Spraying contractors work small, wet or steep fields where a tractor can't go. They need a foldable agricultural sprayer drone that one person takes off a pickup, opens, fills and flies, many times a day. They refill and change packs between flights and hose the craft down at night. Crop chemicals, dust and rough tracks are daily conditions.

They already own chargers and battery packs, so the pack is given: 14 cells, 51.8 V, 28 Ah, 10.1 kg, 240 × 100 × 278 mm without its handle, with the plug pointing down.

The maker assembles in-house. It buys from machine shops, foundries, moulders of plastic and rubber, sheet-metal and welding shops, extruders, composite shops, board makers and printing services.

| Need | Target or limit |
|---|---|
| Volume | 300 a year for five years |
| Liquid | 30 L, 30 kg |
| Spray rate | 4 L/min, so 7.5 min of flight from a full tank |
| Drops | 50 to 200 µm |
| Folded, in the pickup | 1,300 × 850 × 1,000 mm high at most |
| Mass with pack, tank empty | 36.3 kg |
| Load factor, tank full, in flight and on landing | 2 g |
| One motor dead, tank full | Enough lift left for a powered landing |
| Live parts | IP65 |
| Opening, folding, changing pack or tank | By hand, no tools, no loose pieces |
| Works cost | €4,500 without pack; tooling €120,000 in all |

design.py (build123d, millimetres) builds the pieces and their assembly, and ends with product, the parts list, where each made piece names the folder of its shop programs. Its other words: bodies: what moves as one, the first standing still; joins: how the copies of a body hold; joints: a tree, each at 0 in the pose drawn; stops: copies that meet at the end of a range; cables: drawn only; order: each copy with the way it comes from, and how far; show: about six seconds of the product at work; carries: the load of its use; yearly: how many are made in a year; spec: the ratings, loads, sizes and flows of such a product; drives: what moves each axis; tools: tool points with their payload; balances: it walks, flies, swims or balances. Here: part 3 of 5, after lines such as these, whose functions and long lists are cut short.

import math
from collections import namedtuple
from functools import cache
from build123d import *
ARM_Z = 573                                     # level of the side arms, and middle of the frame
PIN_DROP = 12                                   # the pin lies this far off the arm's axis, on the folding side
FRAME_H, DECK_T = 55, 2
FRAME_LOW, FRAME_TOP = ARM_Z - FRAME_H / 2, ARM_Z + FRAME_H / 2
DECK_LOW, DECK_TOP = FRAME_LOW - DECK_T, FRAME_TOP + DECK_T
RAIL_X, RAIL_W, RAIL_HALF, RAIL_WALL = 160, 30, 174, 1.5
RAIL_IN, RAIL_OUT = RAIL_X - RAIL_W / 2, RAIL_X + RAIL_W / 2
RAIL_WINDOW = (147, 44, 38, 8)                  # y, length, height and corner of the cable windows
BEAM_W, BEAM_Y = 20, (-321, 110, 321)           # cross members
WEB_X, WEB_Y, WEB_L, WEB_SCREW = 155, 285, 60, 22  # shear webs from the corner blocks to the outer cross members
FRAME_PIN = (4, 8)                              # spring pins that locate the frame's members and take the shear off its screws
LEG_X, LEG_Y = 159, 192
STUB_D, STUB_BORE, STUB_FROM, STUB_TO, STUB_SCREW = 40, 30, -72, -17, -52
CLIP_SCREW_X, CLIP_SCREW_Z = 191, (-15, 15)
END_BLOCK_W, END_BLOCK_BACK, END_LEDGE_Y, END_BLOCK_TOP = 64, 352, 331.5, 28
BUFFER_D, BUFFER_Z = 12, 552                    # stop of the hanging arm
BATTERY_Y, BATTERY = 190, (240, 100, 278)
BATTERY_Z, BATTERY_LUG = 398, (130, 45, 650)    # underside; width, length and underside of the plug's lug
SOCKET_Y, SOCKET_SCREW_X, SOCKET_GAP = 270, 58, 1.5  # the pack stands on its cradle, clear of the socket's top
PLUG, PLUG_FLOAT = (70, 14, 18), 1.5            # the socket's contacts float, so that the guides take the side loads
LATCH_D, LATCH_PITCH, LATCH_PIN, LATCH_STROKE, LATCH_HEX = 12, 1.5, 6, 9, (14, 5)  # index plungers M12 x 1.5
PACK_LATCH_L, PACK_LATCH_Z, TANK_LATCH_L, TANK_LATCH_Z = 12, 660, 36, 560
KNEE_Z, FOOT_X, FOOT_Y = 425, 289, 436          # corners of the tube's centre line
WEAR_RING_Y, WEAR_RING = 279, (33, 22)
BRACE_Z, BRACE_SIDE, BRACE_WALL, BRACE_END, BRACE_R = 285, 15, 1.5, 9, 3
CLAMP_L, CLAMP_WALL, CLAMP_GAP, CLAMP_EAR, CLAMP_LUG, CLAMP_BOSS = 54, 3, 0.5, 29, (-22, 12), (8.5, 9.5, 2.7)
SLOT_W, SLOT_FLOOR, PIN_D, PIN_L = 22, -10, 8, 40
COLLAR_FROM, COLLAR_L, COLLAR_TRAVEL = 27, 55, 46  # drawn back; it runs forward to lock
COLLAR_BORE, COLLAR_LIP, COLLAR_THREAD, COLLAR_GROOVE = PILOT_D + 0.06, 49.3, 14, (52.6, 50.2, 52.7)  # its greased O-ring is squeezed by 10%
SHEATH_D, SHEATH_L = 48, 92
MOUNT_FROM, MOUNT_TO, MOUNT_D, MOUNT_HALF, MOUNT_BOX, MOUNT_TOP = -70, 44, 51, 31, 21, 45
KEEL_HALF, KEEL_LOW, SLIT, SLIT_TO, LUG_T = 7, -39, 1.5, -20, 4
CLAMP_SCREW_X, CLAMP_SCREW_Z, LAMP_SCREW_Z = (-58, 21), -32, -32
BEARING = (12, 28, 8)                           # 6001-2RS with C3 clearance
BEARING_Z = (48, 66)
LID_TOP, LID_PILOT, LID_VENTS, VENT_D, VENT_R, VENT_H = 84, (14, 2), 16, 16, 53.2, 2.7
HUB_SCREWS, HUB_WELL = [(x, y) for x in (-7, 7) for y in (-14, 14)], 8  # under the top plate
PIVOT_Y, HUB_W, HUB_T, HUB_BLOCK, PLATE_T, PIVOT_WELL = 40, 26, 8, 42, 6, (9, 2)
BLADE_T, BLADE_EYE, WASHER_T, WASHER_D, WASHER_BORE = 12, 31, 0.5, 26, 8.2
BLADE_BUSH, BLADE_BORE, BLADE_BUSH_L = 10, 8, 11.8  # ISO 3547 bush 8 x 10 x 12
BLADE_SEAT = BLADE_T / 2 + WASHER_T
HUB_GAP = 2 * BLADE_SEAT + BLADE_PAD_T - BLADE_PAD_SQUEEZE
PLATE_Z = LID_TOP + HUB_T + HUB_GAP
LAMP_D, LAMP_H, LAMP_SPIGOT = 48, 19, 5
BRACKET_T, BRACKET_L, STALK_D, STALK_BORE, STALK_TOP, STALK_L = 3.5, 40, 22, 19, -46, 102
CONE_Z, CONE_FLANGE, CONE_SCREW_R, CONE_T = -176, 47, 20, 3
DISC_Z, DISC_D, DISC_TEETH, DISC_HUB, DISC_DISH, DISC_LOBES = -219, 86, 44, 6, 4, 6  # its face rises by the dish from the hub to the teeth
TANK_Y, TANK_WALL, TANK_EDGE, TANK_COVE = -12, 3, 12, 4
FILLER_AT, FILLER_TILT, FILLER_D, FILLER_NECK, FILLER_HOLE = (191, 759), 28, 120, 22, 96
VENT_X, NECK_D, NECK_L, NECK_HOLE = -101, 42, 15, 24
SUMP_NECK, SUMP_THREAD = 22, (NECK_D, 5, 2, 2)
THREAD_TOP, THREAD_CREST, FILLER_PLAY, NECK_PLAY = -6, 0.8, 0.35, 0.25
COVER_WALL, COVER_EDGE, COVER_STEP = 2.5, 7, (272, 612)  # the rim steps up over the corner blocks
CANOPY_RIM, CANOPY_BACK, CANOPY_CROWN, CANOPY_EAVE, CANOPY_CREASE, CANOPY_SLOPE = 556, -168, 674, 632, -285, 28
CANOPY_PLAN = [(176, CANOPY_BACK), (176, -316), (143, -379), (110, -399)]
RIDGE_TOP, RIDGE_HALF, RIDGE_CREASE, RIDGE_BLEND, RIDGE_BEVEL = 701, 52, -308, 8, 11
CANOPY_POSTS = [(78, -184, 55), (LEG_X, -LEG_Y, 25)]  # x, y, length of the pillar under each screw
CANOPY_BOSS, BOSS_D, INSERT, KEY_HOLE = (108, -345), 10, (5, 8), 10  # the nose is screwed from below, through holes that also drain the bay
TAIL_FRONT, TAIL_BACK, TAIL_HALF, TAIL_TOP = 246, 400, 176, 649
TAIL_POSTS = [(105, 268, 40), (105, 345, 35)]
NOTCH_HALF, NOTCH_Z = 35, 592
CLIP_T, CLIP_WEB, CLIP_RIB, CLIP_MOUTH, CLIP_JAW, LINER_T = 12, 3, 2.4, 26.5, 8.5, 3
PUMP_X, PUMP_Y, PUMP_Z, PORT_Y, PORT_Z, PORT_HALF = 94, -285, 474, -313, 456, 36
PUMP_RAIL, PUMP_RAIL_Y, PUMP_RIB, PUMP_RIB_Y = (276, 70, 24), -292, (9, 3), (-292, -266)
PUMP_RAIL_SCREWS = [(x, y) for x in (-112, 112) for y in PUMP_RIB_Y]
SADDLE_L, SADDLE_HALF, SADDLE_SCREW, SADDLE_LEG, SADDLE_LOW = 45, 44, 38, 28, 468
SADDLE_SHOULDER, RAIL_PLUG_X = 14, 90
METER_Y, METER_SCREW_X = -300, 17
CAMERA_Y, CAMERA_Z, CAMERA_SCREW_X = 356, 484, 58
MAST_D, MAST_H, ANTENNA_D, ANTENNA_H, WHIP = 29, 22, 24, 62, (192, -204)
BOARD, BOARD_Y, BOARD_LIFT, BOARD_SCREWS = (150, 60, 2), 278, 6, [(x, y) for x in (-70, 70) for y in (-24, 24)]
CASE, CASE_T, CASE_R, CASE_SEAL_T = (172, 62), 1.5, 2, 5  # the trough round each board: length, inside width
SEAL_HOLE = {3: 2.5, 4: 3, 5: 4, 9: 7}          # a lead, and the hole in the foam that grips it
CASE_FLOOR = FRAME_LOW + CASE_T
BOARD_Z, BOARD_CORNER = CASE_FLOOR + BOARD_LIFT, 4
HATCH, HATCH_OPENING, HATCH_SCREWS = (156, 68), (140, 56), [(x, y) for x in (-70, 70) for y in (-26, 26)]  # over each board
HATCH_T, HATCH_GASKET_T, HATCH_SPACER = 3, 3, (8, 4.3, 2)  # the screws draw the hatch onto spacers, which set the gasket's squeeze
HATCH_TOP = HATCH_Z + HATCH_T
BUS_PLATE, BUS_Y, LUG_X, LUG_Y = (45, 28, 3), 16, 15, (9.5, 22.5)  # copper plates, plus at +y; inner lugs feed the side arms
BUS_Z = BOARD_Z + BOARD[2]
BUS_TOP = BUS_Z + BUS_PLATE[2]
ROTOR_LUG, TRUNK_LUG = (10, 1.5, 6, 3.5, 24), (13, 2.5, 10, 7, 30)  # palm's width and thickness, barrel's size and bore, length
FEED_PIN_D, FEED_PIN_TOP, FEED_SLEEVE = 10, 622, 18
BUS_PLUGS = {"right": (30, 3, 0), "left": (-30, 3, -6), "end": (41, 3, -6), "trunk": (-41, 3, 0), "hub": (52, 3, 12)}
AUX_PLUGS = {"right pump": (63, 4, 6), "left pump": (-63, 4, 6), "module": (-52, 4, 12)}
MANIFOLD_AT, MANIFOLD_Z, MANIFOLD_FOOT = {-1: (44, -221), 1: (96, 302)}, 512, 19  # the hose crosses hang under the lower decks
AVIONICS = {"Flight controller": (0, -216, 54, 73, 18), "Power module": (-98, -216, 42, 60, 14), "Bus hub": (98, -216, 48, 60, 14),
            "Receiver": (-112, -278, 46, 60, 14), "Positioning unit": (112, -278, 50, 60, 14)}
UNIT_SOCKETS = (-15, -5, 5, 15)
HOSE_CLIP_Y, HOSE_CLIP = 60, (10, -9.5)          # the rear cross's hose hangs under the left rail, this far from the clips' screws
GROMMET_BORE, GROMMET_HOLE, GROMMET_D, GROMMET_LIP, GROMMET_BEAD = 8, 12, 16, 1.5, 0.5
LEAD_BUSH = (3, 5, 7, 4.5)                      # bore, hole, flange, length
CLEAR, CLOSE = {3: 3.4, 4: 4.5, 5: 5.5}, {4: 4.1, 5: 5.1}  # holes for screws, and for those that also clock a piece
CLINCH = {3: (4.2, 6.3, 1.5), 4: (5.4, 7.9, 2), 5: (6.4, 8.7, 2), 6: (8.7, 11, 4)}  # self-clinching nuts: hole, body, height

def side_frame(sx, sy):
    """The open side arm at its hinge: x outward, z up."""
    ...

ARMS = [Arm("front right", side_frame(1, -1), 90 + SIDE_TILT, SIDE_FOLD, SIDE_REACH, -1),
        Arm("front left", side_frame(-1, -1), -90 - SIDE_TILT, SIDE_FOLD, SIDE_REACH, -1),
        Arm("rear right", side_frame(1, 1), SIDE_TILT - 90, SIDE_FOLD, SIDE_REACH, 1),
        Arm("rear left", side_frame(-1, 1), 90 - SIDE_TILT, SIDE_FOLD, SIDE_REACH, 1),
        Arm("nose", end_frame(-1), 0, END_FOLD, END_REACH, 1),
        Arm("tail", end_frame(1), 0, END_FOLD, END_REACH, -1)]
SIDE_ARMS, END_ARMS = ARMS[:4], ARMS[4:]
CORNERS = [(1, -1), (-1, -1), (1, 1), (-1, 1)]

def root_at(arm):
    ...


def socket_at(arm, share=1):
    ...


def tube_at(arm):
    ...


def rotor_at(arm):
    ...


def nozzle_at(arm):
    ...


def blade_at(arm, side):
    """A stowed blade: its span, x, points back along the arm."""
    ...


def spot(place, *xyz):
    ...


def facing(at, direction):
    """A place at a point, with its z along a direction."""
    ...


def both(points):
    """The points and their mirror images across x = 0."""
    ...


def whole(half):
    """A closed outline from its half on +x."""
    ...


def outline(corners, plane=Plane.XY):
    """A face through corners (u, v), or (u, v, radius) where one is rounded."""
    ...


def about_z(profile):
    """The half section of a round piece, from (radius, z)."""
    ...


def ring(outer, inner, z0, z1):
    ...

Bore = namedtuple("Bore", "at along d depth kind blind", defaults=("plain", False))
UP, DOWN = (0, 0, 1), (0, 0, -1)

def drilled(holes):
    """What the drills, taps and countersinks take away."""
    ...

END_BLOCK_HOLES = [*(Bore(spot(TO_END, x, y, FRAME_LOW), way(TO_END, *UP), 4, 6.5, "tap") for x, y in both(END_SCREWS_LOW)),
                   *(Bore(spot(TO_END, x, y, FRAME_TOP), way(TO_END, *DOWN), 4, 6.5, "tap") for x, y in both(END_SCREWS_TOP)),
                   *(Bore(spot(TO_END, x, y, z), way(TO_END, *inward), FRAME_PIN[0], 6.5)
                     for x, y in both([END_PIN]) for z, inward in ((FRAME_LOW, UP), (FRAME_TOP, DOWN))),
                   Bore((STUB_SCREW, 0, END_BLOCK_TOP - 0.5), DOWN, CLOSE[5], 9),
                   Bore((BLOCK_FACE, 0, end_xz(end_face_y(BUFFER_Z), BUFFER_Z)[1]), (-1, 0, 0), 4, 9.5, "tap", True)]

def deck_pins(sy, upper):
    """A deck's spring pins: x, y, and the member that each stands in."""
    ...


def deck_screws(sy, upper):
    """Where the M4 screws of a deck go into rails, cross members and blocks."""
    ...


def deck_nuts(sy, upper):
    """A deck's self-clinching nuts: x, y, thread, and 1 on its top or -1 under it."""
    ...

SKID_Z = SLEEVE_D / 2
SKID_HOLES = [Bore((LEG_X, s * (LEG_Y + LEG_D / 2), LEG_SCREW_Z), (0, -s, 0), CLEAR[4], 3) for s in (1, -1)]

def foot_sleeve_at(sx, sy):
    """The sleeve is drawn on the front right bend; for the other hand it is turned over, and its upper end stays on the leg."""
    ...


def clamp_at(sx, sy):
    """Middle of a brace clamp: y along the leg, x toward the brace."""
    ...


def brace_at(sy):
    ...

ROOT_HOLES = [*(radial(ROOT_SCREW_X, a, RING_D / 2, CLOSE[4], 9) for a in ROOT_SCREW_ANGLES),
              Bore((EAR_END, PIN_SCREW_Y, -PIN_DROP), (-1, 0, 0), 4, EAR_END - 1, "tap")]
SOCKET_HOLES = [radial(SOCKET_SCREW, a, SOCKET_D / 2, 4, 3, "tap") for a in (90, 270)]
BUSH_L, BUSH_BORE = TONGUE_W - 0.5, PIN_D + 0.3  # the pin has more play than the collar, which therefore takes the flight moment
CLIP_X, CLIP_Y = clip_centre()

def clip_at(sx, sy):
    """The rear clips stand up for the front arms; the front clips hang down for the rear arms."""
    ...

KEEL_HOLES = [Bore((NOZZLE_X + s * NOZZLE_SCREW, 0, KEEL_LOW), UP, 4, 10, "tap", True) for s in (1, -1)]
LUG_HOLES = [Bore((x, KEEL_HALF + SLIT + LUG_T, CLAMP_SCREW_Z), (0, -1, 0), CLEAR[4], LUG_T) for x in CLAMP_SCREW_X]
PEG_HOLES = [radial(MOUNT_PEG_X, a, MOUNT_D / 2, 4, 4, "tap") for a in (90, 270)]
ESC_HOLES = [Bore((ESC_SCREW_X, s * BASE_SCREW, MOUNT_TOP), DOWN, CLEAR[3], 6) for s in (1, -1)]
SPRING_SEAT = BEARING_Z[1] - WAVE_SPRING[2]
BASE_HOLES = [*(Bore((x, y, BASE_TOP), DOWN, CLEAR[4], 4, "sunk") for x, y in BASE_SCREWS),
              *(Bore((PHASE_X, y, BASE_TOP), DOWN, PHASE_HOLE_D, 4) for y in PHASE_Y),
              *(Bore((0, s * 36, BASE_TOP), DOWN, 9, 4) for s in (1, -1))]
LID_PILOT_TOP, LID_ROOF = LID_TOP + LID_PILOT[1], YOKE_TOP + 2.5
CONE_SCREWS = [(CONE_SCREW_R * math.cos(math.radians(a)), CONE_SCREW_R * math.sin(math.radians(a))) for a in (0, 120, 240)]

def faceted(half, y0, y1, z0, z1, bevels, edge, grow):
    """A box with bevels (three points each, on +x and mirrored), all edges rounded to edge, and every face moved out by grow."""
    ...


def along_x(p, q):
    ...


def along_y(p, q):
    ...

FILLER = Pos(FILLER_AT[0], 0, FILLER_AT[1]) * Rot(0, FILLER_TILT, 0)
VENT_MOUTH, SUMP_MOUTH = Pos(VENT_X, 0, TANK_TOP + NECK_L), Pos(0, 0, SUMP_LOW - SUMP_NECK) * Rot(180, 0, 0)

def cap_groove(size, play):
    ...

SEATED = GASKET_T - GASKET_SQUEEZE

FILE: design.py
def canopy_body(inset):
    """Arched shoulders that slope to the nose, and a ridge over the nose arm and the flight controller."""
    e, lean = COVER_EDGE, math.tan(math.radians(2))
    arches = []
    for y in (-140, CANOPY_CREASE, -420):
        drop = e + max(CANOPY_CREASE - y, 0) * math.tan(math.radians(CANOPY_SLOPE))
        roof = Edge.make_three_point_arc((-190, y, CANOPY_EAVE - 10 - drop), (0, y, CANOPY_CROWN - drop), (190, y, CANOPY_EAVE - 10 - drop))
        arches.append(Wire([roof, *Wire.make_polygon([roof @ 1, (190, y, 400), (-190, y, 400), roof @ 0], close=False).edges()]))
    with BuildPart() as shoulders:
        with BuildSketch(Plane.XY.offset(CANOPY_RIM - 20)):
            add(outline(whole([(x + 20 * lean, y) for x, y in CANOPY_PLAN])))
            offset(amount=-e, kind=Kind.INTERSECTION)
        extrude(amount=170, taper=2)
        add(Solid.make_loft(arches, ruled=True), mode=Mode.INTERSECT)
        offset(amount=e - inset)
    front, low = CANOPY_PLAN[-1][1] - 0.6, CANOPY_RIM - 20
    ridge = faceted(90, front, CANOPY_BACK + 0.6, low, RIDGE_TOP,
                    [along_y((RIDGE_HALF - RIDGE_BEVEL, RIDGE_TOP), (RIDGE_HALF, RIDGE_TOP - RIDGE_BEVEL)),
                     along_y((RIDGE_HALF, RIDGE_TOP), (RIDGE_HALF + 16, 610)), along_x((RIDGE_CREASE, RIDGE_TOP), (front + 4, 646)),
                     along_x((front + 0.01, low), (front + 165 * lean, RIDGE_TOP)),
                     along_x((CANOPY_BACK + 0.59, low), (CANOPY_BACK + 0.6 - 165 * lean, RIDGE_TOP))], 13, -inset)
    with BuildPart() as body:
        add(shoulders.part)
        add(ridge)
        if not inset:
            fillet([e for e in body.edges(Select.NEW) if e.length > 60 and e.center().Z > 615], RIDGE_BLEND)
    return body.part


def tail_body(inset):
    lean, low = 4, FRAME_LOW - 20
    bevels = [along_y((TAIL_HALF - 0.01, low), (TAIL_HALF - lean, TAIL_TOP)), along_x((TAIL_BACK + 2.99, low), (TAIL_BACK + 3 - lean, TAIL_TOP)),
              along_x((TAIL_FRONT + 0.01, low), (TAIL_FRONT + lean, TAIL_TOP)), along_x((322, TAIL_TOP), (TAIL_BACK, 632)),
              [(TAIL_HALF, TAIL_BACK - 24, low), (TAIL_HALF - 27, TAIL_BACK + 3, low), (TAIL_HALF - lean, TAIL_BACK - 24 - lean, TAIL_TOP)]]
    return faceted(TAIL_HALF, TAIL_FRONT, TAIL_BACK + 3, low, TAIL_TOP, bevels, 18, -inset)


def under_cover(sy):
    """All that lies below a cover's rim: the rim steps up over the corner blocks and arches over the end arm."""
    rim = CANOPY_RIM if sy < 0 else FRAME_LOW
    step, top = COVER_STEP
    with BuildPart() as below:
        extrude(outline([(sy * 480, 450), (sy * 480, rim), (sy * (step + 3), rim), (sy * step, top, 5), (sy * 100, top), (sy * 100, 450)], Plane.YZ), 260,
                both=True)
        arch = [(NOTCH_HALF + 2, 500), (NOTCH_HALF, NOTCH_Z + NOTCH_HALF, NOTCH_HALF - 2)]
        extrude(outline(whole(arch), Plane.XZ.offset(-sy * 380)), 100, dir=(0, sy, 0))
    return below.part


def screw_wells(posts):
    return [Solid.make_cone(4.7, 5.5, 30, Plane((x, y, DECK_TOP + length + COVER_WALL))) for x, y, length in both(posts)]


def cover(body, sy, posts):
    """A shell with a sunk boss for each screw."""
    with BuildPart() as shell:
        add(body(0))
        with BuildPart(mode=Mode.SUBTRACT):
            add(body(COVER_WALL))
            for x, y, length in both(posts):
                with Locations((x, y, DECK_TOP + length)):
                    Cone(7, 7.8, 30, align=(Align.CENTER, Align.CENTER, Align.MIN), mode=Mode.SUBTRACT)
        add(screw_wells(posts), mode=Mode.SUBTRACT)
        with Locations(*((x, y, DECK_TOP + length + COVER_WALL) for x, y, length in both(posts))):
            Cylinder(CLEAR[4] / 2, 2 * COVER_WALL, mode=Mode.SUBTRACT)
        add(under_cover(sy), mode=Mode.SUBTRACT)
    return shell.part


@cache
def make_canopy():
    """Four screws hold its back from above, and two hold its nose from below, in brass inserts."""
    r, (bore, deep) = BOSS_D / 2, INSERT
    boss = about_z([(bore / 2, 0), (r, 0), (r + 0.7, 40), (bore / 2 - 0.4, 40), (bore / 2 - 0.04, deep)])
    with BuildPart() as canopy:
        add(cover(canopy_body, -1, CANOPY_POSTS))
        with BuildPart():
            add([Solid.revolve(boss, 360, Axis.Z).moved(Pos(x, y, DECK_TOP)) for x, y in both([CANOPY_BOSS])])
            add(canopy_body(1), mode=Mode.INTERSECT)
    return canopy.part


def socket_bay():
    """The opening for the battery's socket."""
    return Solid.extrude_taper(outline(whole([(72, 230), (72, SOCKET_Y + 38, 12)]), Plane.XY.offset(590)), (0, 0, 70), 2)


@cache
def make_tail_cover():
    with BuildPart() as tail:
        add(cover(tail_body, 1, TAIL_POSTS))
        add(socket_bay(), mode=Mode.SUBTRACT)
    return tail.part


SEAL_W, SEAL_T, BACK_SEAL = 9, 15, (280, 7)


def make_canopy_seal():
    """Foam strip between the lower deck and the canopy's rim, squeezed by 30%."""
    edge = [(176, -COVER_STEP[0] - 4), *((x, y, 20) for x, y in CANOPY_PLAN[1:]), (NOTCH_HALF + 2, CANOPY_PLAN[-1][1])]
    with BuildPart() as seal:
        with BuildSketch():
            add(outline([(176, -200), *edge[1:-1], (0, edge[-1][1]), (0, -200)]))
            with BuildSketch(mode=Mode.SUBTRACT):
                add(outline([(176, -100), *edge[1:-1], (-50, edge[-1][1]), (-50, -100)]))
                offset(amount=-SEAL_W)
            add(outline([edge[0], (200, edge[0][1]), (200, -420), (edge[-1][0], -420), (edge[-1][0], edge[0][1])]), mode=Mode.INTERSECT)
        extrude(amount=SEAL_T)
    return seal.part


def make_canopy_back_seal():
    """Foam strip that shuts the slot between the upper deck and the canopy's back, toward the tank"""
    with BuildPart() as seal:
        with BuildSketch():
            RectangleRounded(*BACK_SEAL, 1)
        extrude(amount=SEAL_T)
    return seal.part


# ================================================================ pump module
PUMP_RAIL_LOW = DECK_LOW - PUMP_RAIL[2]
PUMP_RAIL_FLOOR, PUMP_RAIL_ROOF = 4, 2
PUMP_RAIL_HOLES = [*(Bore((x, y - PUMP_RAIL_Y, PUMP_RAIL[2]), DOWN, 4, PUMP_RAIL_ROOF + PUMP_RIB[1], "tap") for x, y in PUMP_RAIL_SCREWS),
                   *(Bore((x, y - PUMP_RAIL_Y, 0), UP, 4, PUMP_RAIL_FLOOR, "tap")
                     for x, y in both([(PUMP_X - SADDLE_SCREW, PUMP_Y), (PUMP_X + SADDLE_SCREW, PUMP_Y), (METER_SCREW_X, METER_Y)]))]
RAIL_PLUG_HOLES = [Bore((s * RAIL_PLUG_X, -PUMP_RAIL[1] / 2, 10.5), (0, 1, 0), 3, 5, "tap") for s in (1, -1)]  # screws blank the holes for a radar


def pump_rail_section():
    """A grooved box; two ribs hold it clear of the screw heads under the deck."""
    w, h = PUMP_RAIL[1], PUMP_RAIL[2] - PUMP_RIB[1]
    with BuildSketch() as section:
        with Locations(*((y - PUMP_RAIL_Y, h) for y in PUMP_RIB_Y)):
            Rectangle(*PUMP_RIB, align=(Align.CENTER, Align.MIN))
        with Locations((0, h / 2)):
            RectangleRounded(w, h, 1.5)
        with Locations((0, PUMP_RAIL_FLOOR)):
            RectangleRounded(w - 9, h - PUMP_RAIL_FLOOR - PUMP_RAIL_ROOF, 1.5, align=(Align.CENTER, Align.MIN), mode=Mode.SUBTRACT)
        with Locations((21, PUMP_RAIL_FLOOR), (-21, PUMP_RAIL_FLOOR)):  # the floor is thick only under the screws
            RectangleRounded(16, 4, 1, mode=Mode.SUBTRACT)
        with Locations(*((s * w / 2, z) for s in (1, -1) for z in (6, 15))):
            RectangleRounded(4.4, 3, 0.6, mode=Mode.SUBTRACT)
    return section.face()


def make_pump_rail():
    with BuildPart() as rail:
        extrude(pump_rail_section().moved(Plane.YZ.location), PUMP_RAIL[0] / 2, both=True)
        add(drilled(PUMP_RAIL_HOLES + RAIL_PLUG_HOLES), mode=Mode.SUBTRACT)
    return rail.part


SADDLE_H, SADDLE_T = PUMP_RAIL_LOW - SADDLE_LOW, 4
SADDLE_GROOVES = [(SADDLE_HALF - deep, z - down) for z in (-3.5, -8.5) for deep, down in ((0, 0), (1.5, 0), (1.5, 2), (0, 2))]
SADDLE_SIDE = whole([(SADDLE_HALF, 0, 1), *SADDLE_GROOVES, (SADDLE_HALF, -SADDLE_SHOULDER, 1), (SADDLE_LEG + 2, -SADDLE_SHOULDER, 2),
                     (SADDLE_LEG + 2, 16 - SADDLE_H, 2),
                     (SADDLE_LEG + 4.5, 14 - SADDLE_H, 2),
                     (SADDLE_LEG + 4.5, -SADDLE_H, 1), (SADDLE_LEG - 4.5, -SADDLE_H, 1), (SADDLE_LEG - 4.5, 14 - SADDLE_H, 2),
                     (SADDLE_LEG - 2, 16 - SADDLE_H, 2), (SADDLE_LEG - 2, -SADDLE_T, 5)])
SADDLE_HOLES = [*(Bore((s * SADDLE_SCREW, 0, 0), DOWN, CLEAR[4], SADDLE_SHOULDER) for s in (1, -1)),
                *(Bore((s * SADDLE_LEG, 0, -SADDLE_H), UP, 4, 9, "tap", True) for s in (1, -1))]


@cache
def make_pump_saddle():
    with BuildPart() as saddle:
        extrude(outline(SADDLE_SIDE, Plane.XZ), SADDLE_L / 2, both=True)
        add(drilled(SADDLE_HOLES), mode=Mode.SUBTRACT)
    return saddle.part


def make_pump():
    """z = 0 is the top of its ears; the head faces the nose."""
    axis, port, head = PUMP_Z - SADDLE_LOW, PORT_Z - SADDLE_LOW, PORT_Y - PUMP_Y
    with BuildPart() as pump:
        with Locations((0, 27, axis)):
            Cylinder(22.5, 84, rotation=(90, 0, 0))
        with Locations(*((0, y, axis) for y in (-8, 2, 12))):  # bands round the motor
            Cylinder(23.2, 4, rotation=(90, 0, 0))
        with BuildSketch(Plane.XZ.offset(14)):
            with Locations((0, axis - 8)):
                RectangleRounded(42, 44, 8)
        extrude(amount=12)
        with BuildSketch(Plane.XZ.offset(26)):
            with Locations((0, port)):
                RectangleRounded(39, 30, 5)
        extrude(amount=10)
        with BuildSketch(Plane.XZ.offset(36)):
            with Locations((0, port + 1)):
                RectangleRounded(25, 32, 4)
        extrude(amount=8, taper=4)
        with Locations((0, head, port)):
            Cylinder(4.5, 2 * PORT_HALF, rotation=(0, 90, 0))
        with Locations(*((x, -36, port + 1) for x in (-16, 16))):
            Cylinder(2.4, 3, rotation=(90, 0, 0))
        with BuildSketch():
            SlotCenterToCenter(2 * SADDLE_LEG, 12)
            with Locations((SADDLE_LEG, 0), (-SADDLE_LEG, 0)):
                Circle(CLEAR[4] / 2, mode=Mode.SUBTRACT)
        extrude(amount=-4)
    return pump.part


def make_flow_meter():
    """One inlet behind, and a metered outlet to each pump; z = 0 is its foot."""
    port = PORT_Z - PUMP_RAIL_LOW
    with BuildPart() as meter:
        with BuildSketch():
            SlotCenterToCenter(2 * METER_SCREW_X, 14)
            with Locations((METER_SCREW_X, 0), (-METER_SCREW_X, 0)):
                Circle(CLEAR[4] / 2, mode=Mode.SUBTRACT)
        extrude(amount=-4)
        with BuildSketch():
            with Locations((0, 4)):
                RectangleRounded(22, 48, 6)
        extrude(amount=port - 13)
        with Locations((0, PORT_Y - METER_Y, port)):
            Cylinder(6, 48, rotation=(0, 90, 0))
        with Locations((0, 30, port)):
            Cylinder(8, 20, rotation=(90, 0, 0))
    return meter.part


OUTLET_PORT = (-34, -12)


def make_outlet():
    """Screws onto the sump's neck; z = 0 lies on the gasket."""
    r = NECK_D / 2
    with BuildPart() as outlet:
        revolve(about_z([(0, -20), (9, -20, 2), (9, -4), (r + 5, -3), (r + 5, SUMP_NECK), (r + FILLER_PLAY, SUMP_NECK), (r + FILLER_PLAY, 0), (6, 0),
                         (6, -17), (0, -17)]), Axis.Z)
        add([piece.moved(Rot(180, 0, 0)) for piece in cap_groove(SUMP_THREAD, FILLER_PLAY)], mode=Mode.SUBTRACT)
        with Locations((0, OUTLET_PORT[0] / 2 - 3, OUTLET_PORT[1])):
            Cylinder(7, -OUTLET_PORT[0] - 6, rotation=(90, 0, 0))
            Cylinder(4, -OUTLET_PORT[0], rotation=(90, 0, 0), mode=Mode.SUBTRACT)
    return outlet.part


def make_strainer():
    r = FILLER_HOLE / 2
    with BuildPart() as strainer:
        revolve(about_z([(0, -55), (r - 12, -55), (r - 0.3, -4), (r - 0.3, 0), (r + 3, 0), (r + 3, 1.5), (r - 1.5, 1.5), (r - 1.5, -4), (r - 13, -54),
                         (0, -54)]), Axis.Z)
    return strainer.part


def make_manifold():
    """Four push-in ports; z = 0 is its top face."""
    z = MANIFOLD_Z - DECK_LOW
    with BuildPart() as manifold:
        Cylinder(8, 7 - z, align=(Align.CENTER, Align.CENTER, Align.MAX))
        with Locations((0, 0, z)):
            Cylinder(6, 36, rotation=(0, 90, 0))
            Cylinder(6.5, 28, rotation=(90, 0, 0))
        with BuildSketch():
            with Locations((0, MANIFOLD_FOOT / 2)):
                SlotCenterToCenter(MANIFOLD_FOOT, 10, rotation=90)
            with Locations((0, MANIFOLD_FOOT)):
                Circle(2, mode=Mode.SUBTRACT)
        extrude(amount=-6)
    return manifold.part


# ================================================================ electrics
LUG_SCREWS = [(sx * LUG_X, pole * y) for pole in (1, -1) for y in LUG_Y for sx in (1, -1)]
BUS_HOLES = [*((0, pole * BUS_Y, 11.5) for pole in (1, -1)), *((x, y, 9) for x, y in LUG_SCREWS)]  # the plates' nuts stand in them
BUS_PLATE_HOLES = [Bore((x, y - BUS_Y, BUS_PLATE[2]), DOWN, CLINCH[5 if x else 6][0], BUS_PLATE[2]) for x, y, _ in BUS_HOLES if y > 0]


@cache
def make_power_board():
    """Carries two bus plates, the fused outputs and the CAN bus for three arms; there is one in each bay."""
    with BuildPart() as board:
        with BuildSketch():
            RectangleRounded(*BOARD[:2], BOARD_CORNER)
            with Locations(*BOARD_SCREWS):
                Circle(1.6, mode=Mode.SUBTRACT)
            for x, y, d in BUS_HOLES:
                with Locations((x, y)):
                    Circle(d / 2, mode=Mode.SUBTRACT)
        extrude(amount=BOARD[2])
    return board.part


@cache
def make_bus_plate():
    """Soldered onto the board. The rotors' current runs from lug to lug through its 84 mm2, and not through the laminate."""
    with BuildPart() as plate:
        with BuildSketch():
            RectangleRounded(*BUS_PLATE[:2], 3)
        extrude(amount=BUS_PLATE[2])
        add(drilled(BUS_PLATE_HOLES), mode=Mode.SUBTRACT)
    return plate.part


def cable_lug(width, palm, barrel, bore, length):
    """Crimped on its lead, which leaves along x."""
    start = width / 2 + 3
    with BuildPart() as lug:
        extrude(outline([(-width / 2, -width / 2, 4), (start, -width / 2), (start + 3, 0), (start, width / 2), (-width / 2, width / 2, 4)]), palm)
        Hole(CLEAR[5] / 2)
        with BuildSketch(Plane.YZ.offset(start)):
            with Locations((0, barrel / 2 + 0.2)):
                Circle(barrel / 2)
        extrude(amount=length - start)
        add(drilled([Bore((length, 0, barrel / 2 + 0.2), (-1, 0, 0), bore, 1)]), mode=Mode.SUBTRACT)
    return lug.part


FEED_STUD = 7


def make_feed_pin():
    """Screwed into a bus plate; the battery's socket plugs onto it as the rear hatch is put on."""
    r, top = FEED_PIN_D / 2, FEED_PIN_TOP - BUS_TOP
    with BuildPart() as pin:
        revolve(about_z([(0, -FEED_STUD), (3, -FEED_STUD), (3, 0), (8, 0), (8, 3), (r, 3), (r, top - 1.5), (r - 1.5, top), (0, top)]), Axis.Z)
        with BuildSketch(Plane.XY.offset(top)):
            RegularPolygon(2, 6, major_radius=False)
        extrude(amount=-4, mode=Mode.SUBTRACT)
    return pin.part


@cache
def make_power_case():
    """An insulating trough between the decks, its edges bedded in sealant; foam seals shut its ends, and the hatch its top."""
    half = CASE[1] / 2
    side = [(half + CASE_T, 0, CASE_R + CASE_T), (half + CASE_T, FRAME_H), (half, FRAME_H), (half, CASE_T, CASE_R)]
    with BuildPart() as case:
        extrude(outline(whole(side), Plane.YZ), CASE[0] / 2, both=True)
        add(drilled([Bore((x, y, CASE_T), DOWN, CLEAR[3], CASE_T) for x, y in BOARD_SCREWS]), mode=Mode.SUBTRACT)
    return case.part


ROTOR_LEAD, TRUNK_LEAD = 5, 9                   # 10 AWG and 25 mm2, in silicone
ROTOR_LUG_Z, TRUNK_Z = (BUS_TOP + lug[2] / 2 + 0.2 for lug in (ROTOR_LUG, TRUNK_LUG))
SIDE_LEAD_Z, SIGNAL_Z = 575, 591                # heights of the leads in the end seals
PLUGS, REAR_PLUGS = BUS_PLUGS | AUX_PLUGS, ("right", "left", "end", "trunk")


def case_seal(sx, sy):
    """Closed-cell foam, bedded in sealant all round. Its holes stretch over lugs and contacts and grip the leads; the plugs' shells go on after.
    x points to the tank, and y up from the case's floor."""
    outer = (TRUNK_Z, TRUNK_LEAD) if sx > 0 else (ROTOR_LUG_Z, ROTOR_LEAD)
    leads = both([(LUG_Y[0], SIDE_LEAD_Z, ROTOR_LEAD), (LUG_Y[1], *outer)])
    leads += [(y, SIGNAL_Z, d) for name, (x, d, y) in PLUGS.items() if x * sx > 0 and (sy < 0 or name in REAR_PLUGS)]
    with BuildPart() as seal:
        with BuildSketch():
            add(outline(whole([(CASE[1] / 2, 0, CASE_R), (CASE[1] / 2, FRAME_TOP - CASE_FLOOR)])))
            for y, z, d in leads:
                with Locations((y, z - CASE_FLOOR)):
                    Circle(SEAL_HOLE[d] / 2, mode=Mode.SUBTRACT)
        extrude(amount=CASE_SEAL_T)
    return seal.part


def make_front_right_seal():
    return case_seal(1, -1)


def make_front_left_seal():
    return case_seal(-1, -1)


def make_rear_right_seal():
    return case_seal(1, 1)


def make_rear_left_seal():
    return case_seal(-1, 1)


SOCKET_NUT_HOLES = [Bore((x, y, HATCH_T), DOWN, CLINCH[4][0], HATCH_T) for x, y in both([(SOCKET_SCREW_X, SOCKET_Y - BOARD_Y)])]


def hatch(thickness, holes=(), screw_hole=CLEAR[4]):
    with BuildPart() as plate:
        with BuildSketch():
            RectangleRounded(*HATCH, 6)
            with Locations(*HATCH_SCREWS):
                Circle(screw_hole / 2, mode=Mode.SUBTRACT)
        extrude(amount=thickness)
        for tool in drilled(holes):
            add(tool, mode=Mode.SUBTRACT)
    return plate.part


def make_front_hatch():
    """With it off, a straight driver reaches every lug and a finger every plug."""
    return hatch(HATCH_T)


def make_rear_hatch():
    """It carries the battery's socket."""
    return hatch(HATCH_T, [*SOCKET_NUT_HOLES, *(Bore((0, pole * BUS_Y, HATCH_T), DOWN, FEED_SLEEVE + 0.5, HATCH_T) for pole in (1, -1))])


def make_hatch_gasket():
    """Soft closed-cell EPDM foam (ASTM D1056 2A1), squeezed by a third; the spacers sit in its holes."""
    with BuildPart() as gasket:
        add(hatch(HATCH_GASKET_T, screw_hole=HATCH_SPACER[0]))
        with BuildSketch():
            SlotOverall(*HATCH_OPENING)
        extrude(amount=HATCH_GASKET_T, mode=Mode.SUBTRACT)
    return gasket.part


LUG_BACK = BATTERY_Y + BATTERY[1] / 2 + BATTERY_LUG[1]
PACK_LATCH_Y = LUG_BACK + 1 + PACK_LATCH_L


def make_battery():
    w, l, h = BATTERY
    lug_w, lug_l, lug_z = BATTERY_LUG
    with BuildPart() as battery:
        Box(w, l, h, align=(Align.CENTER, Align.CENTER, Align.MIN))
        fillet(battery.edges(), 6)
        with BuildSketch(Plane.XY.offset(lug_z - BATTERY_Z)):
            with Locations((0, l / 2 + lug_l / 2 - 5)):
                RectangleRounded(lug_w, lug_l + 10, 8)
        extrude(amount=h - 8 - lug_z + BATTERY_Z)
        with BuildSketch(Plane.XY.offset(lug_z - BATTERY_Z)):  # blade plug
            with Locations((0, SOCKET_Y - BATTERY_Y)):
                RectangleRounded(*PLUG[:2], 4)
        extrude(amount=-PLUG[2])
        add(drilled([Bore((0, LUG_BACK - BATTERY_Y, PACK_LATCH_Z - BATTERY_Z), (0, -1, 0), LATCH_PIN + 2, LATCH_STROKE)]), mode=Mode.SUBTRACT)
        handle = [(70, h - 1), (70, h + 25, 10), (-70, h + 25, 10), (-70, h - 1), (-58, h - 1), (-58, h + 17, 5), (58, h + 17, 5), (58, h - 1)]
        extrude(outline(handle, Plane.XZ.offset(16)), 18)
        with Locations(*((x, s * l / 2, 130) for x in (-80, -40, 0, 40, 80) for s in (1, -1))):  # cooling grooves
            Box(12, 4, 200, mode=Mode.SUBTRACT)
    return battery.part


def make_battery_socket():
    """Stands on the rear hatch, on a seal of its own. Two sleeves take the feed pins, and an upstand the pack's latch."""
    h, latch = BATTERY_LUG[2] - HATCH_TOP - SOCKET_GAP, PACK_LATCH_Z - HATCH_TOP
    pins = [(0, BOARD_Y - SOCKET_Y + pole * BUS_Y) for pole in (1, -1)]
    with BuildPart() as socket:
        with BuildSketch():
            with Locations((0, 5)):
                RectangleRounded(100, 60, 8)
        extrude(amount=h)
        with BuildSketch(Plane.XY.offset(h)):
            RectangleRounded(PLUG[0] + 2 * PLUG_FLOAT, PLUG[1] + 2 * PLUG_FLOAT, 4 + PLUG_FLOAT)
        extrude(amount=-PLUG[2] - 1, mode=Mode.SUBTRACT)
        chamfer(socket.faces().sort_by(Axis.Z)[-1].inner_wires()[0].edges(), 2)
        with BuildSketch(Plane.XY.offset(h - 4)):  # sprung contacts
            with GridLocations(PLUG[0] / 2, PLUG[1] + PLUG_FLOAT, 2, 2):
                Rectangle(22, PLUG_FLOAT)
        extrude(amount=3 - PLUG[2])
        with BuildSketch():
            RectangleRounded(2 * SOCKET_SCREW_X + 14, 30, 6)
            with Locations((SOCKET_SCREW_X, 0), (-SOCKET_SCREW_X, 0)):
                Circle(CLEAR[4] / 2, mode=Mode.SUBTRACT)
        extrude(amount=4)
        with Locations(*pins):
            Cylinder(FEED_SLEEVE / 2, 12, align=(Align.CENTER, Align.CENTER, Align.MAX))
        extrude(outline(whole([(15, h), (15, latch + 10, 6)]), Plane.XZ.offset(SOCKET_Y - PACK_LATCH_Y)), PACK_LATCH_L)
        add(drilled([*(Bore((x, y, -12), UP, FEED_PIN_D, FEED_PIN_TOP - HATCH_TOP + 13) for x, y in pins),
                     Bore((0, PACK_LATCH_Y - SOCKET_Y, latch), (0, -1, 0), LATCH_D, PACK_LATCH_L)]), mode=Mode.SUBTRACT)
    return socket.part


def avionics_case(name):
    """A bought unit in its case, with a row of sealed sockets on its +y side; the flight controller has one at each end."""
    off_centre, _, w, l, h = AVIONICS[name]
    with BuildPart() as case:
        with BuildSketch():
            RectangleRounded(w, l, 4)
        extrude(amount=h)
        chamfer(case.edges().group_by(Axis.Z)[-1], 1.5)
        with Locations(*((x, s * l / 2, MAST_LEAD_Z) for x in UNIT_SOCKETS for s in ((1,) if off_centre else (1, -1)))):
            Box(7, 4, 6)
    return case.part

def make_camera():
    """A camera between two lamps, on its stem; z = 0 is its foot and it looks along +y."""
    z = CAMERA_Z - DECK_LOW
    with BuildPart() as camera:
        with BuildSketch():
            SlotCenterToCenter(2 * CAMERA_SCREW_X, 12)
            with Locations((CAMERA_SCREW_X, 0), (-CAMERA_SCREW_X, 0)):
                Circle(CLEAR[3] / 2, mode=Mode.SUBTRACT)
        extrude(amount=-3)
        Cylinder(6, -z, align=(Align.CENTER, Align.CENTER, Align.MAX))
        with Locations((0, -2, z)):
            Sphere(19)
            Cylinder(6, 60, rotation=(0, 90, 0))
        with Locations((0, 14, z)):
            Cylinder(8, 10, rotation=(90, 0, 0))
        with Locations((36, -2, z), (-36, -2, z)):
            Cylinder(15, 24, rotation=(90, 0, 0))
        with Locations((36, 10, z), (-36, 10, z)):
            Cylinder(9, 4, rotation=(90, 0, 0), mode=Mode.SUBTRACT)
    return camera.part


MAST_BORE, MAST_FLOOR, MAST_SEAT, MAST_LEAD_Z, MAST_SCREW_Z = 20, 2.5, 12, 7, 17
MAST_SKIN = [(MAST_D / 2 - 0.6, MAST_H), (MAST_D / 2, MAST_H - 0.6), (MAST_D / 2, 0)]
MAST_INSIDE = [(MAST_BORE / 2, MAST_H), (MAST_BORE / 2, MAST_FLOOR), (CLEAR[5] / 2, MAST_FLOOR), (CLEAR[5] / 2, 0)]
MAST_HOLES = [Bore((-MAST_D / 2, 0, MAST_LEAD_Z), (1, 0, 0), LEAD_BUSH[1], 6), Bore((-MAST_D / 2, 0, MAST_SCREW_Z), (1, 0, 0), 4, 6, "tap")]


@cache
def make_antenna_mast():
    with BuildPart() as mast:
        revolve(about_z([*MAST_SKIN, *reversed(MAST_INSIDE)]), Axis.Z)
        add(drilled(MAST_HOLES), mode=Mode.SUBTRACT)
    return mast.part


# ================================================================ standard parts
def turned(profile):
    with BuildPart() as part:
        revolve(about_z(profile), Axis.Z)
    return part.part


@cache
def screw(standard, d, length):
    r = d / 2
    heads = {"ISO4762": {3: (5.5, 3, 2.5), 4: (7, 4, 3), 5: (8.5, 5, 4)}, "ISO7380": {3: (5.7, 1.65, 2), 4: (7.6, 2.2, 2.5), 5: (9.5, 2.75, 3)},
             "ISO10642": {4: (8.96, 2.48, 2.5), 5: (11.2, 3.1, 3)}}
    across, high, key = heads[standard][d]
    head = {"ISO4762": [(r, 0), (across / 2, 0), (across / 2, 0.9 * high), (0.45 * across, high), (0, high)],
            "ISO7380": [(r, 0), (across / 2, 0), (across / 2, 0.15 * high), (0.43 * across, 0.55 * high), (0.24 * across, high), (0, high)],
            "ISO10642": [(r, -high), (across / 2, 0), (0, 0)]}[standard]
    with BuildPart() as part:
        revolve(about_z([(0, -length), (0.78 * r, -length), (r, 0.12 * d - length), *head]), Axis.Z)
        with BuildSketch(Plane.XY.offset(head[-1][1])):
            RegularPolygon(key / 2, 6, major_radius=False)
        extrude(amount=-0.55 * high, mode=Mode.SUBTRACT)
    return part.part


def tapping_screw(d, length):
    with BuildPart() as part:
        revolve(about_z([(0, -length), (d / 2, 0.8 * d - length), (d / 2, 0), (0.94 * d, 0), (0.94 * d, 0.83 * d, 0.4 * d), (0, 0.83 * d)]), Axis.Z)
        with Locations((0, 0, 0.83 * d)):
            for turn in (0, 90):
                Box(d, 0.8, d, rotation=(0, 0, turn), mode=Mode.SUBTRACT)
    return part.part


def nut(d, flats, high, collar=0):
    with BuildPart() as part:
        with BuildSketch():
            RegularPolygon(flats / 2, 6, major_radius=False)
        extrude(amount=high)
        if collar:
            Cylinder(0.45 * flats, high + collar, align=(Align.CENTER, Align.CENTER, Align.MIN))
        Hole(d / 2)
    return part.part


def pillar(d, flats, length, stud):
    """A hexagon spacer with a stud below z = 0 and a tapped hole in its top."""
    with BuildPart() as part:
        with BuildSketch():
            RegularPolygon(flats / 2, 6, major_radius=False)
        extrude(amount=length)
        Cylinder(d / 2, stud, align=(Align.CENTER, Align.CENTER, Align.MAX))
        with Locations((0, 0, length)):
            Cylinder(d / 2, min(length - 1, 9), align=(Align.CENTER, Align.CENTER, Align.MAX), mode=Mode.SUBTRACT)
    return part.part


BUFFER_L, WHIP_L, WHIP_STUD, PILLAR_STUD = 16, 128, 8, 7
ANTENNA_FOOT, SET_SCREW_L, WASHER = MAST_BORE - 0.15, 5, (9, 4.3, 0.8)


def clinch_nut(d):
    hole, body, high = CLINCH[d]
    return turned([(d / 2, -0.9), (hole / 2, -0.9), (hole / 2, 0), (body / 2, 0), (body / 2, high), (d / 2, high)])


def make_set_screw():
    with BuildPart() as part:
        add(turned([(0, -SET_SCREW_L), (1.56, -SET_SCREW_L), (2, 0.48 - SET_SCREW_L), (2, 0), (0, 0)]))
        with BuildSketch():
            RegularPolygon(1, 6, major_radius=False)
        extrude(amount=-2, mode=Mode.SUBTRACT)
    return part.part


def make_canopy_insert():
    return turned(ring(INSERT[0], 4, -INSERT[1], 0))


def make_arm_buffer():
    return turned([(0, -8), (2, -8), (2, 0), (BUFFER_D / 2, 0), (BUFFER_D / 2, BUFFER_L, 3), (0, BUFFER_L)])


def dowel(d, length):
    r, end = d / 2, d / 10
    return turned([(0, 0), (r - end, 0), (r, end), (r, length - end), (r - end, length), (0, length)])


def make_lamp():
    return turned([(0, 0), (20.2, 0), (20.1, 5), (9, 5), (7, 11), (0, 11)])


def make_satellite_antenna():
    return turned([(0, MAST_SEAT), (ANTENNA_FOOT / 2, MAST_SEAT), (ANTENNA_FOOT / 2, MAST_H), (ANTENNA_D / 2, MAST_H), (ANTENNA_D / 2, ANTENNA_H, 1.5),
                   (0, ANTENNA_H)])


def cable_bush(bore, hole, flange, length):
    """Lines the hole of a lead; z = 0 is under its flange."""
    return turned([(bore / 2, -length), (hole / 2, -length), (hole / 2, 0), (flange / 2, 0), (flange / 2, 1), (bore / 2, 1)])


def make_whip_antenna():
    return turned([(0, WHIP_STUD), (3, WHIP_STUD), (3, 0), (4.5, 0), (4.5, -50), (2.5, -WHIP_L, 1.5), (0, -WHIP_L)])


def make_grommet():
    """A flange under the deck and a tapered bead over it."""
    bore, neck, r = GROMMET_BORE / 2, GROMMET_HOLE / 2, GROMMET_D / 2
    top = DECK_T + 2 * GROMMET_LIP
    return turned([(bore, -GROMMET_LIP), (r, -GROMMET_LIP, 1), (r, 0), (neck, 0), (neck, DECK_T), (neck + GROMMET_BEAD, DECK_T), (neck - GROMMET_BEAD, top),
                   (bore, top)])


def make_rail_grommet():
    """Keeps the leads off the edge of a rail's window: a flange before the wall and a bead behind it"""
    _, length, height, corner = RAIL_WINDOW
    with BuildPart() as grommet:
        for z, thick, out in ((-GROMMET_LIP, GROMMET_LIP, GROMMET_LIP), (0, RAIL_WALL, 0), (RAIL_WALL, GROMMET_LIP, GROMMET_BEAD)):
            with BuildSketch(Plane.XY.offset(z)):
                RectangleRounded(length + 2 * out, height + 2 * out, corner + out)
                RectangleRounded(length - 2 * GROMMET_LIP, height - 2 * GROMMET_LIP, corner - GROMMET_LIP, mode=Mode.SUBTRACT)
            extrude(amount=thick)
    return grommet.part


def bearing_ring(seat, play):
    """A ring of the 6001, from its seat to its race. The row of balls is drawn as a rib of the outer ring in the inner one's track"""
    race, balls, width = 8.55 + 5 * play, 7.5 + 5 * play, BEARING[2]
    return turned([(seat / 2, 0), (race, 0), (race, 2.5 - play), (balls, 2.5 - play), (balls, 5.5 + play), (race, 5.5 + play), (race, width), (seat / 2, width)])


def spring_pin(d, length):
    """Free, it is a tenth larger than its hole; its slot is drawn shut."""
    r, wall = d / 2, d / 5
    return turned([(r - wall, 0), (r - 0.3, 0), (r, 0.7), (r, length - 0.7), (r - 0.3, length), (r - wall, length)])


def make_hose_clip():
    x, z = HOSE_CLIP
    with BuildPart() as clip:
        extrude(outline([(-5, 0), (x + 4.5, 0), (x + 4.5, z - 4.5, 4), (x - 4.5, z - 4.5, 4), (x - 4.5, -2), (-5, -2)], Plane.XZ), 5, both=True)
        add(drilled([Bore((0, 0, 0), DOWN, CLEAR[4], 2), Bore((x, -5, z), (0, 1, 0), 6.2, 10)]), mode=Mode.SUBTRACT)
    return clip.part


def o_ring(bore, cord):
    with BuildPart() as part:
        Torus((bore + cord) / 2, cord / 2)
    return part.part


# ================================================================ where the copies stand
ALONG_X, ALONG_Y, FLIP = Rot(0, 90, 0), Rot(-90, 0, 0), Rot(180, 0, 0)  # turn a piece's z onto x, onto y, and over
ENDS = (-1, 1)


def heads(place, holes, lift=0):
    """Screws whose heads lie at the mouths of these holes, or lift before them."""
    return [place * facing(Vector(h.at) - Vector(h.along) * lift, -Vector(h.along)) for h in holes]


def above(points, z):
    return [Pos(x, y, z) for x, y, *_ in points]


def below(points, z):
    return [Pos(x, y, z) * FLIP for x, y, *_ in points]


def stub_at(arm):
    return arm.frame * Rot(arm.roll % 180 if arm.roll else 0, 0, 0)


def collar_at(arm):
    return socket_at(arm) * Pos(COLLAR_FROM, 0, 0) * ALONG_X


def lamp_at(arm):
    return rotor_at(arm) * Pos(MOUNT_TO, 0, 0) * ALONG_X


def skid_at(sx):
    return Rot(0, 0, 90 - 90 * sx)


def mast_at(arm):
    at = spot(arm.frame, STUB_SCREW, 0, DECK_TOP - ARM_Z)
    return Plane(at, x_dir=(math.copysign(1, at.X), 0, 0), z_dir=UP).location


def camera_at(sy):
    return Pos(0, sy * CAMERA_Y, DECK_LOW) * Rot(0, 0, 90 - 90 * sy)


def seal_at(sx, sy):
    return Plane((sx * (CASE[0] - CASE_SEAL_T) / 2 + sy * CASE_SEAL_T / 2, sy * BOARD_Y, CASE_FLOOR), x_dir=(0, -sy, 0), z_dir=(-sy, 0, 0)).location


def lugs_at(trunk):
    """The outer lugs on the right join the two boards; each of the others feeds a rotor."""
    return [Pos(x, sy * BOARD_Y + y, BUS_TOP) * Rot(0, 0, 180 * (x < 0)) for sy in ENDS for x, y in LUG_SCREWS if trunk == (x > 0 and abs(y) == LUG_Y[1])]


TANK = Pos(0, TANK_Y, 0)
VENT, SUMP = TANK * VENT_MOUTH, TANK * Pos(SUMP_MOUTH.position)
PUMP_RAIL_AT = Pos(0, PUMP_RAIL_Y, PUMP_RAIL_LOW)
SADDLES = [Pos(s * PUMP_X, PUMP_Y, PUMP_RAIL_LOW) for s in (1, -1)]
CLAMPS = [clamp_at(*c) for c in CORNERS]
HALVES = [p * turn for p in CLAMPS for turn in (Location(), FLIP)]
SPIGOTS = [Pos(sx * LEG_X, sy * LEG_Y, FRAME_LOW) * Rot(0, 0, 90 - 90 * sy) for sx, sy in CORNERS]
CLIPS = [clip_at(*c) for c in CORNERS]
BLADES = [(arm, side) for arm in ARMS for side in (1, -1)]
EAR_TOP = BRACE_SIDE / 2 + CLAMP_WALL
POSTS = both(CANOPY_POSTS + TAIL_POSTS)
MASTS = [mast_at(arm) for arm in ARMS[:2]]
DECKS = {"Front lower deck": (-1, False), "Rear lower deck": (1, False), "Front upper deck": (-1, True), "Rear upper deck": (1, True)}
NUTS = {d: [(name, Pos(x, y, (FRAME_TOP if upper else DECK_LOW) + DECK_T * (side > 0)) * Rot(90 - 90 * side, 0, 0))
            for name, (sy, upper) in DECKS.items() for x, y, size, side in deck_nuts(sy, upper) if size == d] for d in (3, 4)}
PINS = [(name, host, Pos(x, y, DECK_TOP - FRAME_PIN[1] if upper else DECK_LOW)) for name, (sy, upper) in DECKS.items() for x, y, host in deck_pins(sy, upper)]
SEALS = dict(zip(("Front right seal", "Front left seal", "Rear right seal", "Rear left seal"), CORNERS))
BUS_PLATES = [Pos(0, sy * BOARD_Y + pole * BUS_Y, BUS_Z) for sy in ENDS for pole in (1, -1)]
TANK_LATCHES = [facing((sx * RAIL_OUT, 0, TANK_LATCH_Z), (sx, 0, 0)) for sx in (1, -1)]
PACK_LATCH = facing((0, PACK_LATCH_Y, PACK_LATCH_Z), (0, 1, 0))
HOSE_CLIPS = [(-RAIL_X, sy * HOSE_CLIP_Y) for sy in ENDS]
FILLER_CAP = TANK * FILLER * Pos(0, 0, SEATED)

PLACES = {
    "Front lower deck": [Pos(0, 0, DECK_LOW)], "Rear lower deck": [Pos(0, 0, DECK_LOW)],
    "Front upper deck": [Pos(0, 0, FRAME_TOP)], "Rear upper deck": [Pos(0, 0, FRAME_TOP)],
    "Corner block": [side_frame(sx, sy) * Rot(90 - 90 * sx * sy, 0, 0) for sx, sy in CORNERS],
    "End block": [arm.frame for arm in END_ARMS],
    "Side rail": [Pos(sx * RAIL_X, 0, ARM_Z) * skid_at(sx) for sx in (1, -1)],
    "Cross member": [Pos(0, y, ARM_Z) for y in BEAM_Y],
    "Frame web": [Pos(sx * WEB_X, sy * WEB_Y, ARM_Z) * Rot(0, 0, 90) for sx, sy in CORNERS],
    "Frame pin": [place for *_, place in PINS],
    "Lower deck screw": below(deck_screws(-1, False) + deck_screws(1, False), DECK_LOW),
    "Upper deck screw": above(deck_screws(-1, True) + deck_screws(1, True), DECK_TOP),
    **{f"Deck nut M{d}": [place for _, place in nuts] for d, nuts in NUTS.items()},
    "Hinge stub": [stub_at(arm) for arm in ARMS],
    "Stub screw": [*(arm.frame * Pos(STUB_SCREW, 0, DECK_LOW - ARM_Z) * FLIP for arm in SIDE_ARMS),
                   *(arm.frame * Pos(STUB_SCREW, 0, DECK_TOP - ARM_Z) for arm in SIDE_ARMS[2:])],
    "End stub screw": [arm.frame * Pos(STUB_SCREW, 0, END_BLOCK_TOP - 0.5) for arm in END_ARMS],
    "Arm buffer": [p for arm in END_ARMS for p in heads(arm.frame, END_BLOCK_HOLES[-1:])],
    "Leg spigot": SPIGOTS,
    "Spigot screw": above(both([(LEG_X, LEG_Y)]), DECK_TOP),
    "Skid": [skid_at(sx) for sx in (1, -1)],
    "Leg screw": [p for sx in (1, -1) for p in heads(skid_at(sx), SKID_HOLES)],
    "Foot sleeve": [foot_sleeve_at(*c) for c in CORNERS],
    "Wear ring": [Pos(sx * FOOT_X, sy * WEAR_RING_Y - WEAR_RING[1] / 2, SKID_Z) * ALONG_Y for sx, sy in CORNERS],
    "Brace": [brace_at(sy) for sy in ENDS],
    "Brace clamp": HALVES,
    "Brace washer": [p * Pos(CLAMP_EAR, 0, EAR_TOP) for p in HALVES],
    "Brace screw": [p * Pos(CLAMP_EAR, 0, EAR_TOP + WASHER[2]) for p in CLAMPS],
    "Clamp screw": [p * Pos(CLAMP_LUG[0], -CLAMP_LUG[1], CLAMP_GAP + CLAMP_WALL) for p in HALVES],
    "Brace nut": [p * FLIP * Pos(CLAMP_EAR, 0, EAR_TOP + WASHER[2]) for p in CLAMPS],
    "Arm clip": CLIPS,
    "Clip liner": [p * Pos(CLIP_X, CLIP_Y, 0) for p in CLIPS],
    "Clip screw": [facing((sx * CLIP_SCREW_X, sy * (RAIL_HALF - CLIP_T), ARM_Z + z), (0, -sy, 0)) for sx, sy in CORNERS for z in CLIP_SCREW_Z],
    "Hinge root": [root_at(arm) for arm in ARMS],
    "Root screw": [p for arm in ARMS for p in heads(root_at(arm), ROOT_HOLES[:-1])],
    "Pin screw": [p for arm in ARMS for p in heads(root_at(arm), ROOT_HOLES[-1:])],
    "Hinge pin": [root_at(arm) * Pos(0, -PIN_L / 2, -PIN_DROP) * ALONG_Y for arm in ARMS],
    "Hinge socket": [socket_at(arm) for arm in ARMS],
    "Hinge bush": [socket_at(arm) * Pos(0, -BUSH_L / 2, -PIN_DROP) * ALONG_Y for arm in ARMS],
    "Lock collar": [collar_at(arm) for arm in ARMS],
    "Collar ring": [collar_at(arm) * Pos(0, 0, (COLLAR_GROOVE[1] + COLLAR_GROOVE[2]) / 2) for arm in ARMS],
    "Socket screw": [p for arm in ARMS for p in heads(socket_at(arm), SOCKET_HOLES)],
    "Side tube": [tube_at(arm) for arm in SIDE_ARMS], "End tube": [tube_at(arm) for arm in END_ARMS],
    "Tube sheath": [rotor_at(arm) * Pos(MOUNT_FROM - SHEATH_L, 0, 0) * ALONG_X for arm in SIDE_ARMS],
    "Mount screw": [p for arm in ARMS for p in heads(rotor_at(arm), LUG_HOLES)],
    "Peg screw": [p for arm in ARMS for p in heads(rotor_at(arm), PEG_HOLES)],
    "Controller screw": [p for arm in ARMS for p in heads(rotor_at(arm), ESC_HOLES)],
    "Wave spring": [rotor_at(arm) * Pos(0, 0, SPRING_SEAT) for arm in ARMS],
    "Base screw": [p for arm in ARMS for p in heads(rotor_at(arm), BASE_HOLES[:4])],
    "Bearing outer ring": [rotor_at(arm) * Pos(0, 0, z) for arm in ARMS for z in BEARING_Z],
    "Bearing inner ring": [rotor_at(arm) * Pos(0, 0, z) for arm in ARMS for z in BEARING_Z],
    "Bearing spacer": [rotor_at(arm) * Pos(0, 0, BEARING_Z[0] + BEARING[2]) for arm in ARMS],
    "Shaft screw": [rotor_at(arm) * Pos(0, 0, LID_PILOT_TOP) for arm in ARMS],
    "Propeller hub": [rotor_at(arm) * Pos(0, 0, LID_TOP) for arm in ARMS],
    "Hub screw": [rotor_at(arm) * p for arm in ARMS for p in above(HUB_SCREWS, LID_TOP + HUB_T)],
    "Hub plate": [rotor_at(arm) * Pos(0, 0, PLATE_Z) for arm in ARMS],
    "Pivot sleeve": [blade_at(*b) * Pos(0, 0, -BLADE_SEAT) for b in BLADES],
    "Pivot bolt": [blade_at(*b) * Pos(0, 0, HUB_GAP - BLADE_SEAT + PLATE_T - PIVOT_WELL[1]) for b in BLADES],
    "Blade bush": [blade_at(*b) * Pos(0, 0, -BLADE_BUSH_L / 2) for b in BLADES],
    "Blade washer": [blade_at(*b) * Pos(0, 0, z) for b in BLADES for z in (-BLADE_SEAT, BLADE_T / 2)],
    "Blade pad": [blade_at(*b) * Pos(0, 0, BLADE_SEAT) for b in BLADES],
    "Right blade": [blade_at(arm, side) for arm, side in BLADES if arm.hand > 0],
    "Left blade": [blade_at(arm, side) for arm, side in BLADES if arm.hand < 0],
    "Lamp cap": [lamp_at(arm) for arm in ARMS],
    "Lamp": [lamp_at(arm) * Pos(0, 0, -LAMP_SPIGOT) for arm in ARMS],
    "Lamp screw": [lamp_at(arm) * Pos(-LAMP_SCREW_Z, 0, 3) for arm in ARMS],
    "Hose guard": [nozzle_at(arm) * Pos(0, 0, KEEL_LOW) for arm in ARMS],
    "Nozzle bracket": [nozzle_at(arm) * Pos(0, 0, KEEL_LOW) for arm in ARMS],
    "Bracket screw": [p for arm in ARMS for p in heads(rotor_at(arm), KEEL_HOLES, BRACKET_T)],
    "Nozzle stalk": [nozzle_at(arm) * Pos(0, 0, STALK_TOP) for arm in ARMS],
    "Nozzle cone": [nozzle_at(arm) * Pos(0, 0, CONE_Z) for arm in ARMS],
    "Nozzle barrel": [nozzle_at(arm) * Pos(0, 0, CONE_Z) for arm in ARMS],
    "Cone screw": [nozzle_at(arm) * p for arm in ARMS for p in above(CONE_SCREWS, CONE_Z + CONE_T)],
    "Spinner case": [nozzle_at(arm) for arm in ARMS], "Spinner shaft": [nozzle_at(arm) for arm in ARMS],
    "Spray disc": [nozzle_at(arm) * Pos(0, 0, DISC_Z) for arm in ARMS],
    "Disc nut": [nozzle_at(arm) * Pos(0, 0, DISC_Z - DISC_HUB) * FLIP for arm in ARMS],
    "Tank": [TANK], "Tank pad": above(both([(RAIL_X, TANK_Y)]), FRAME_TOP),
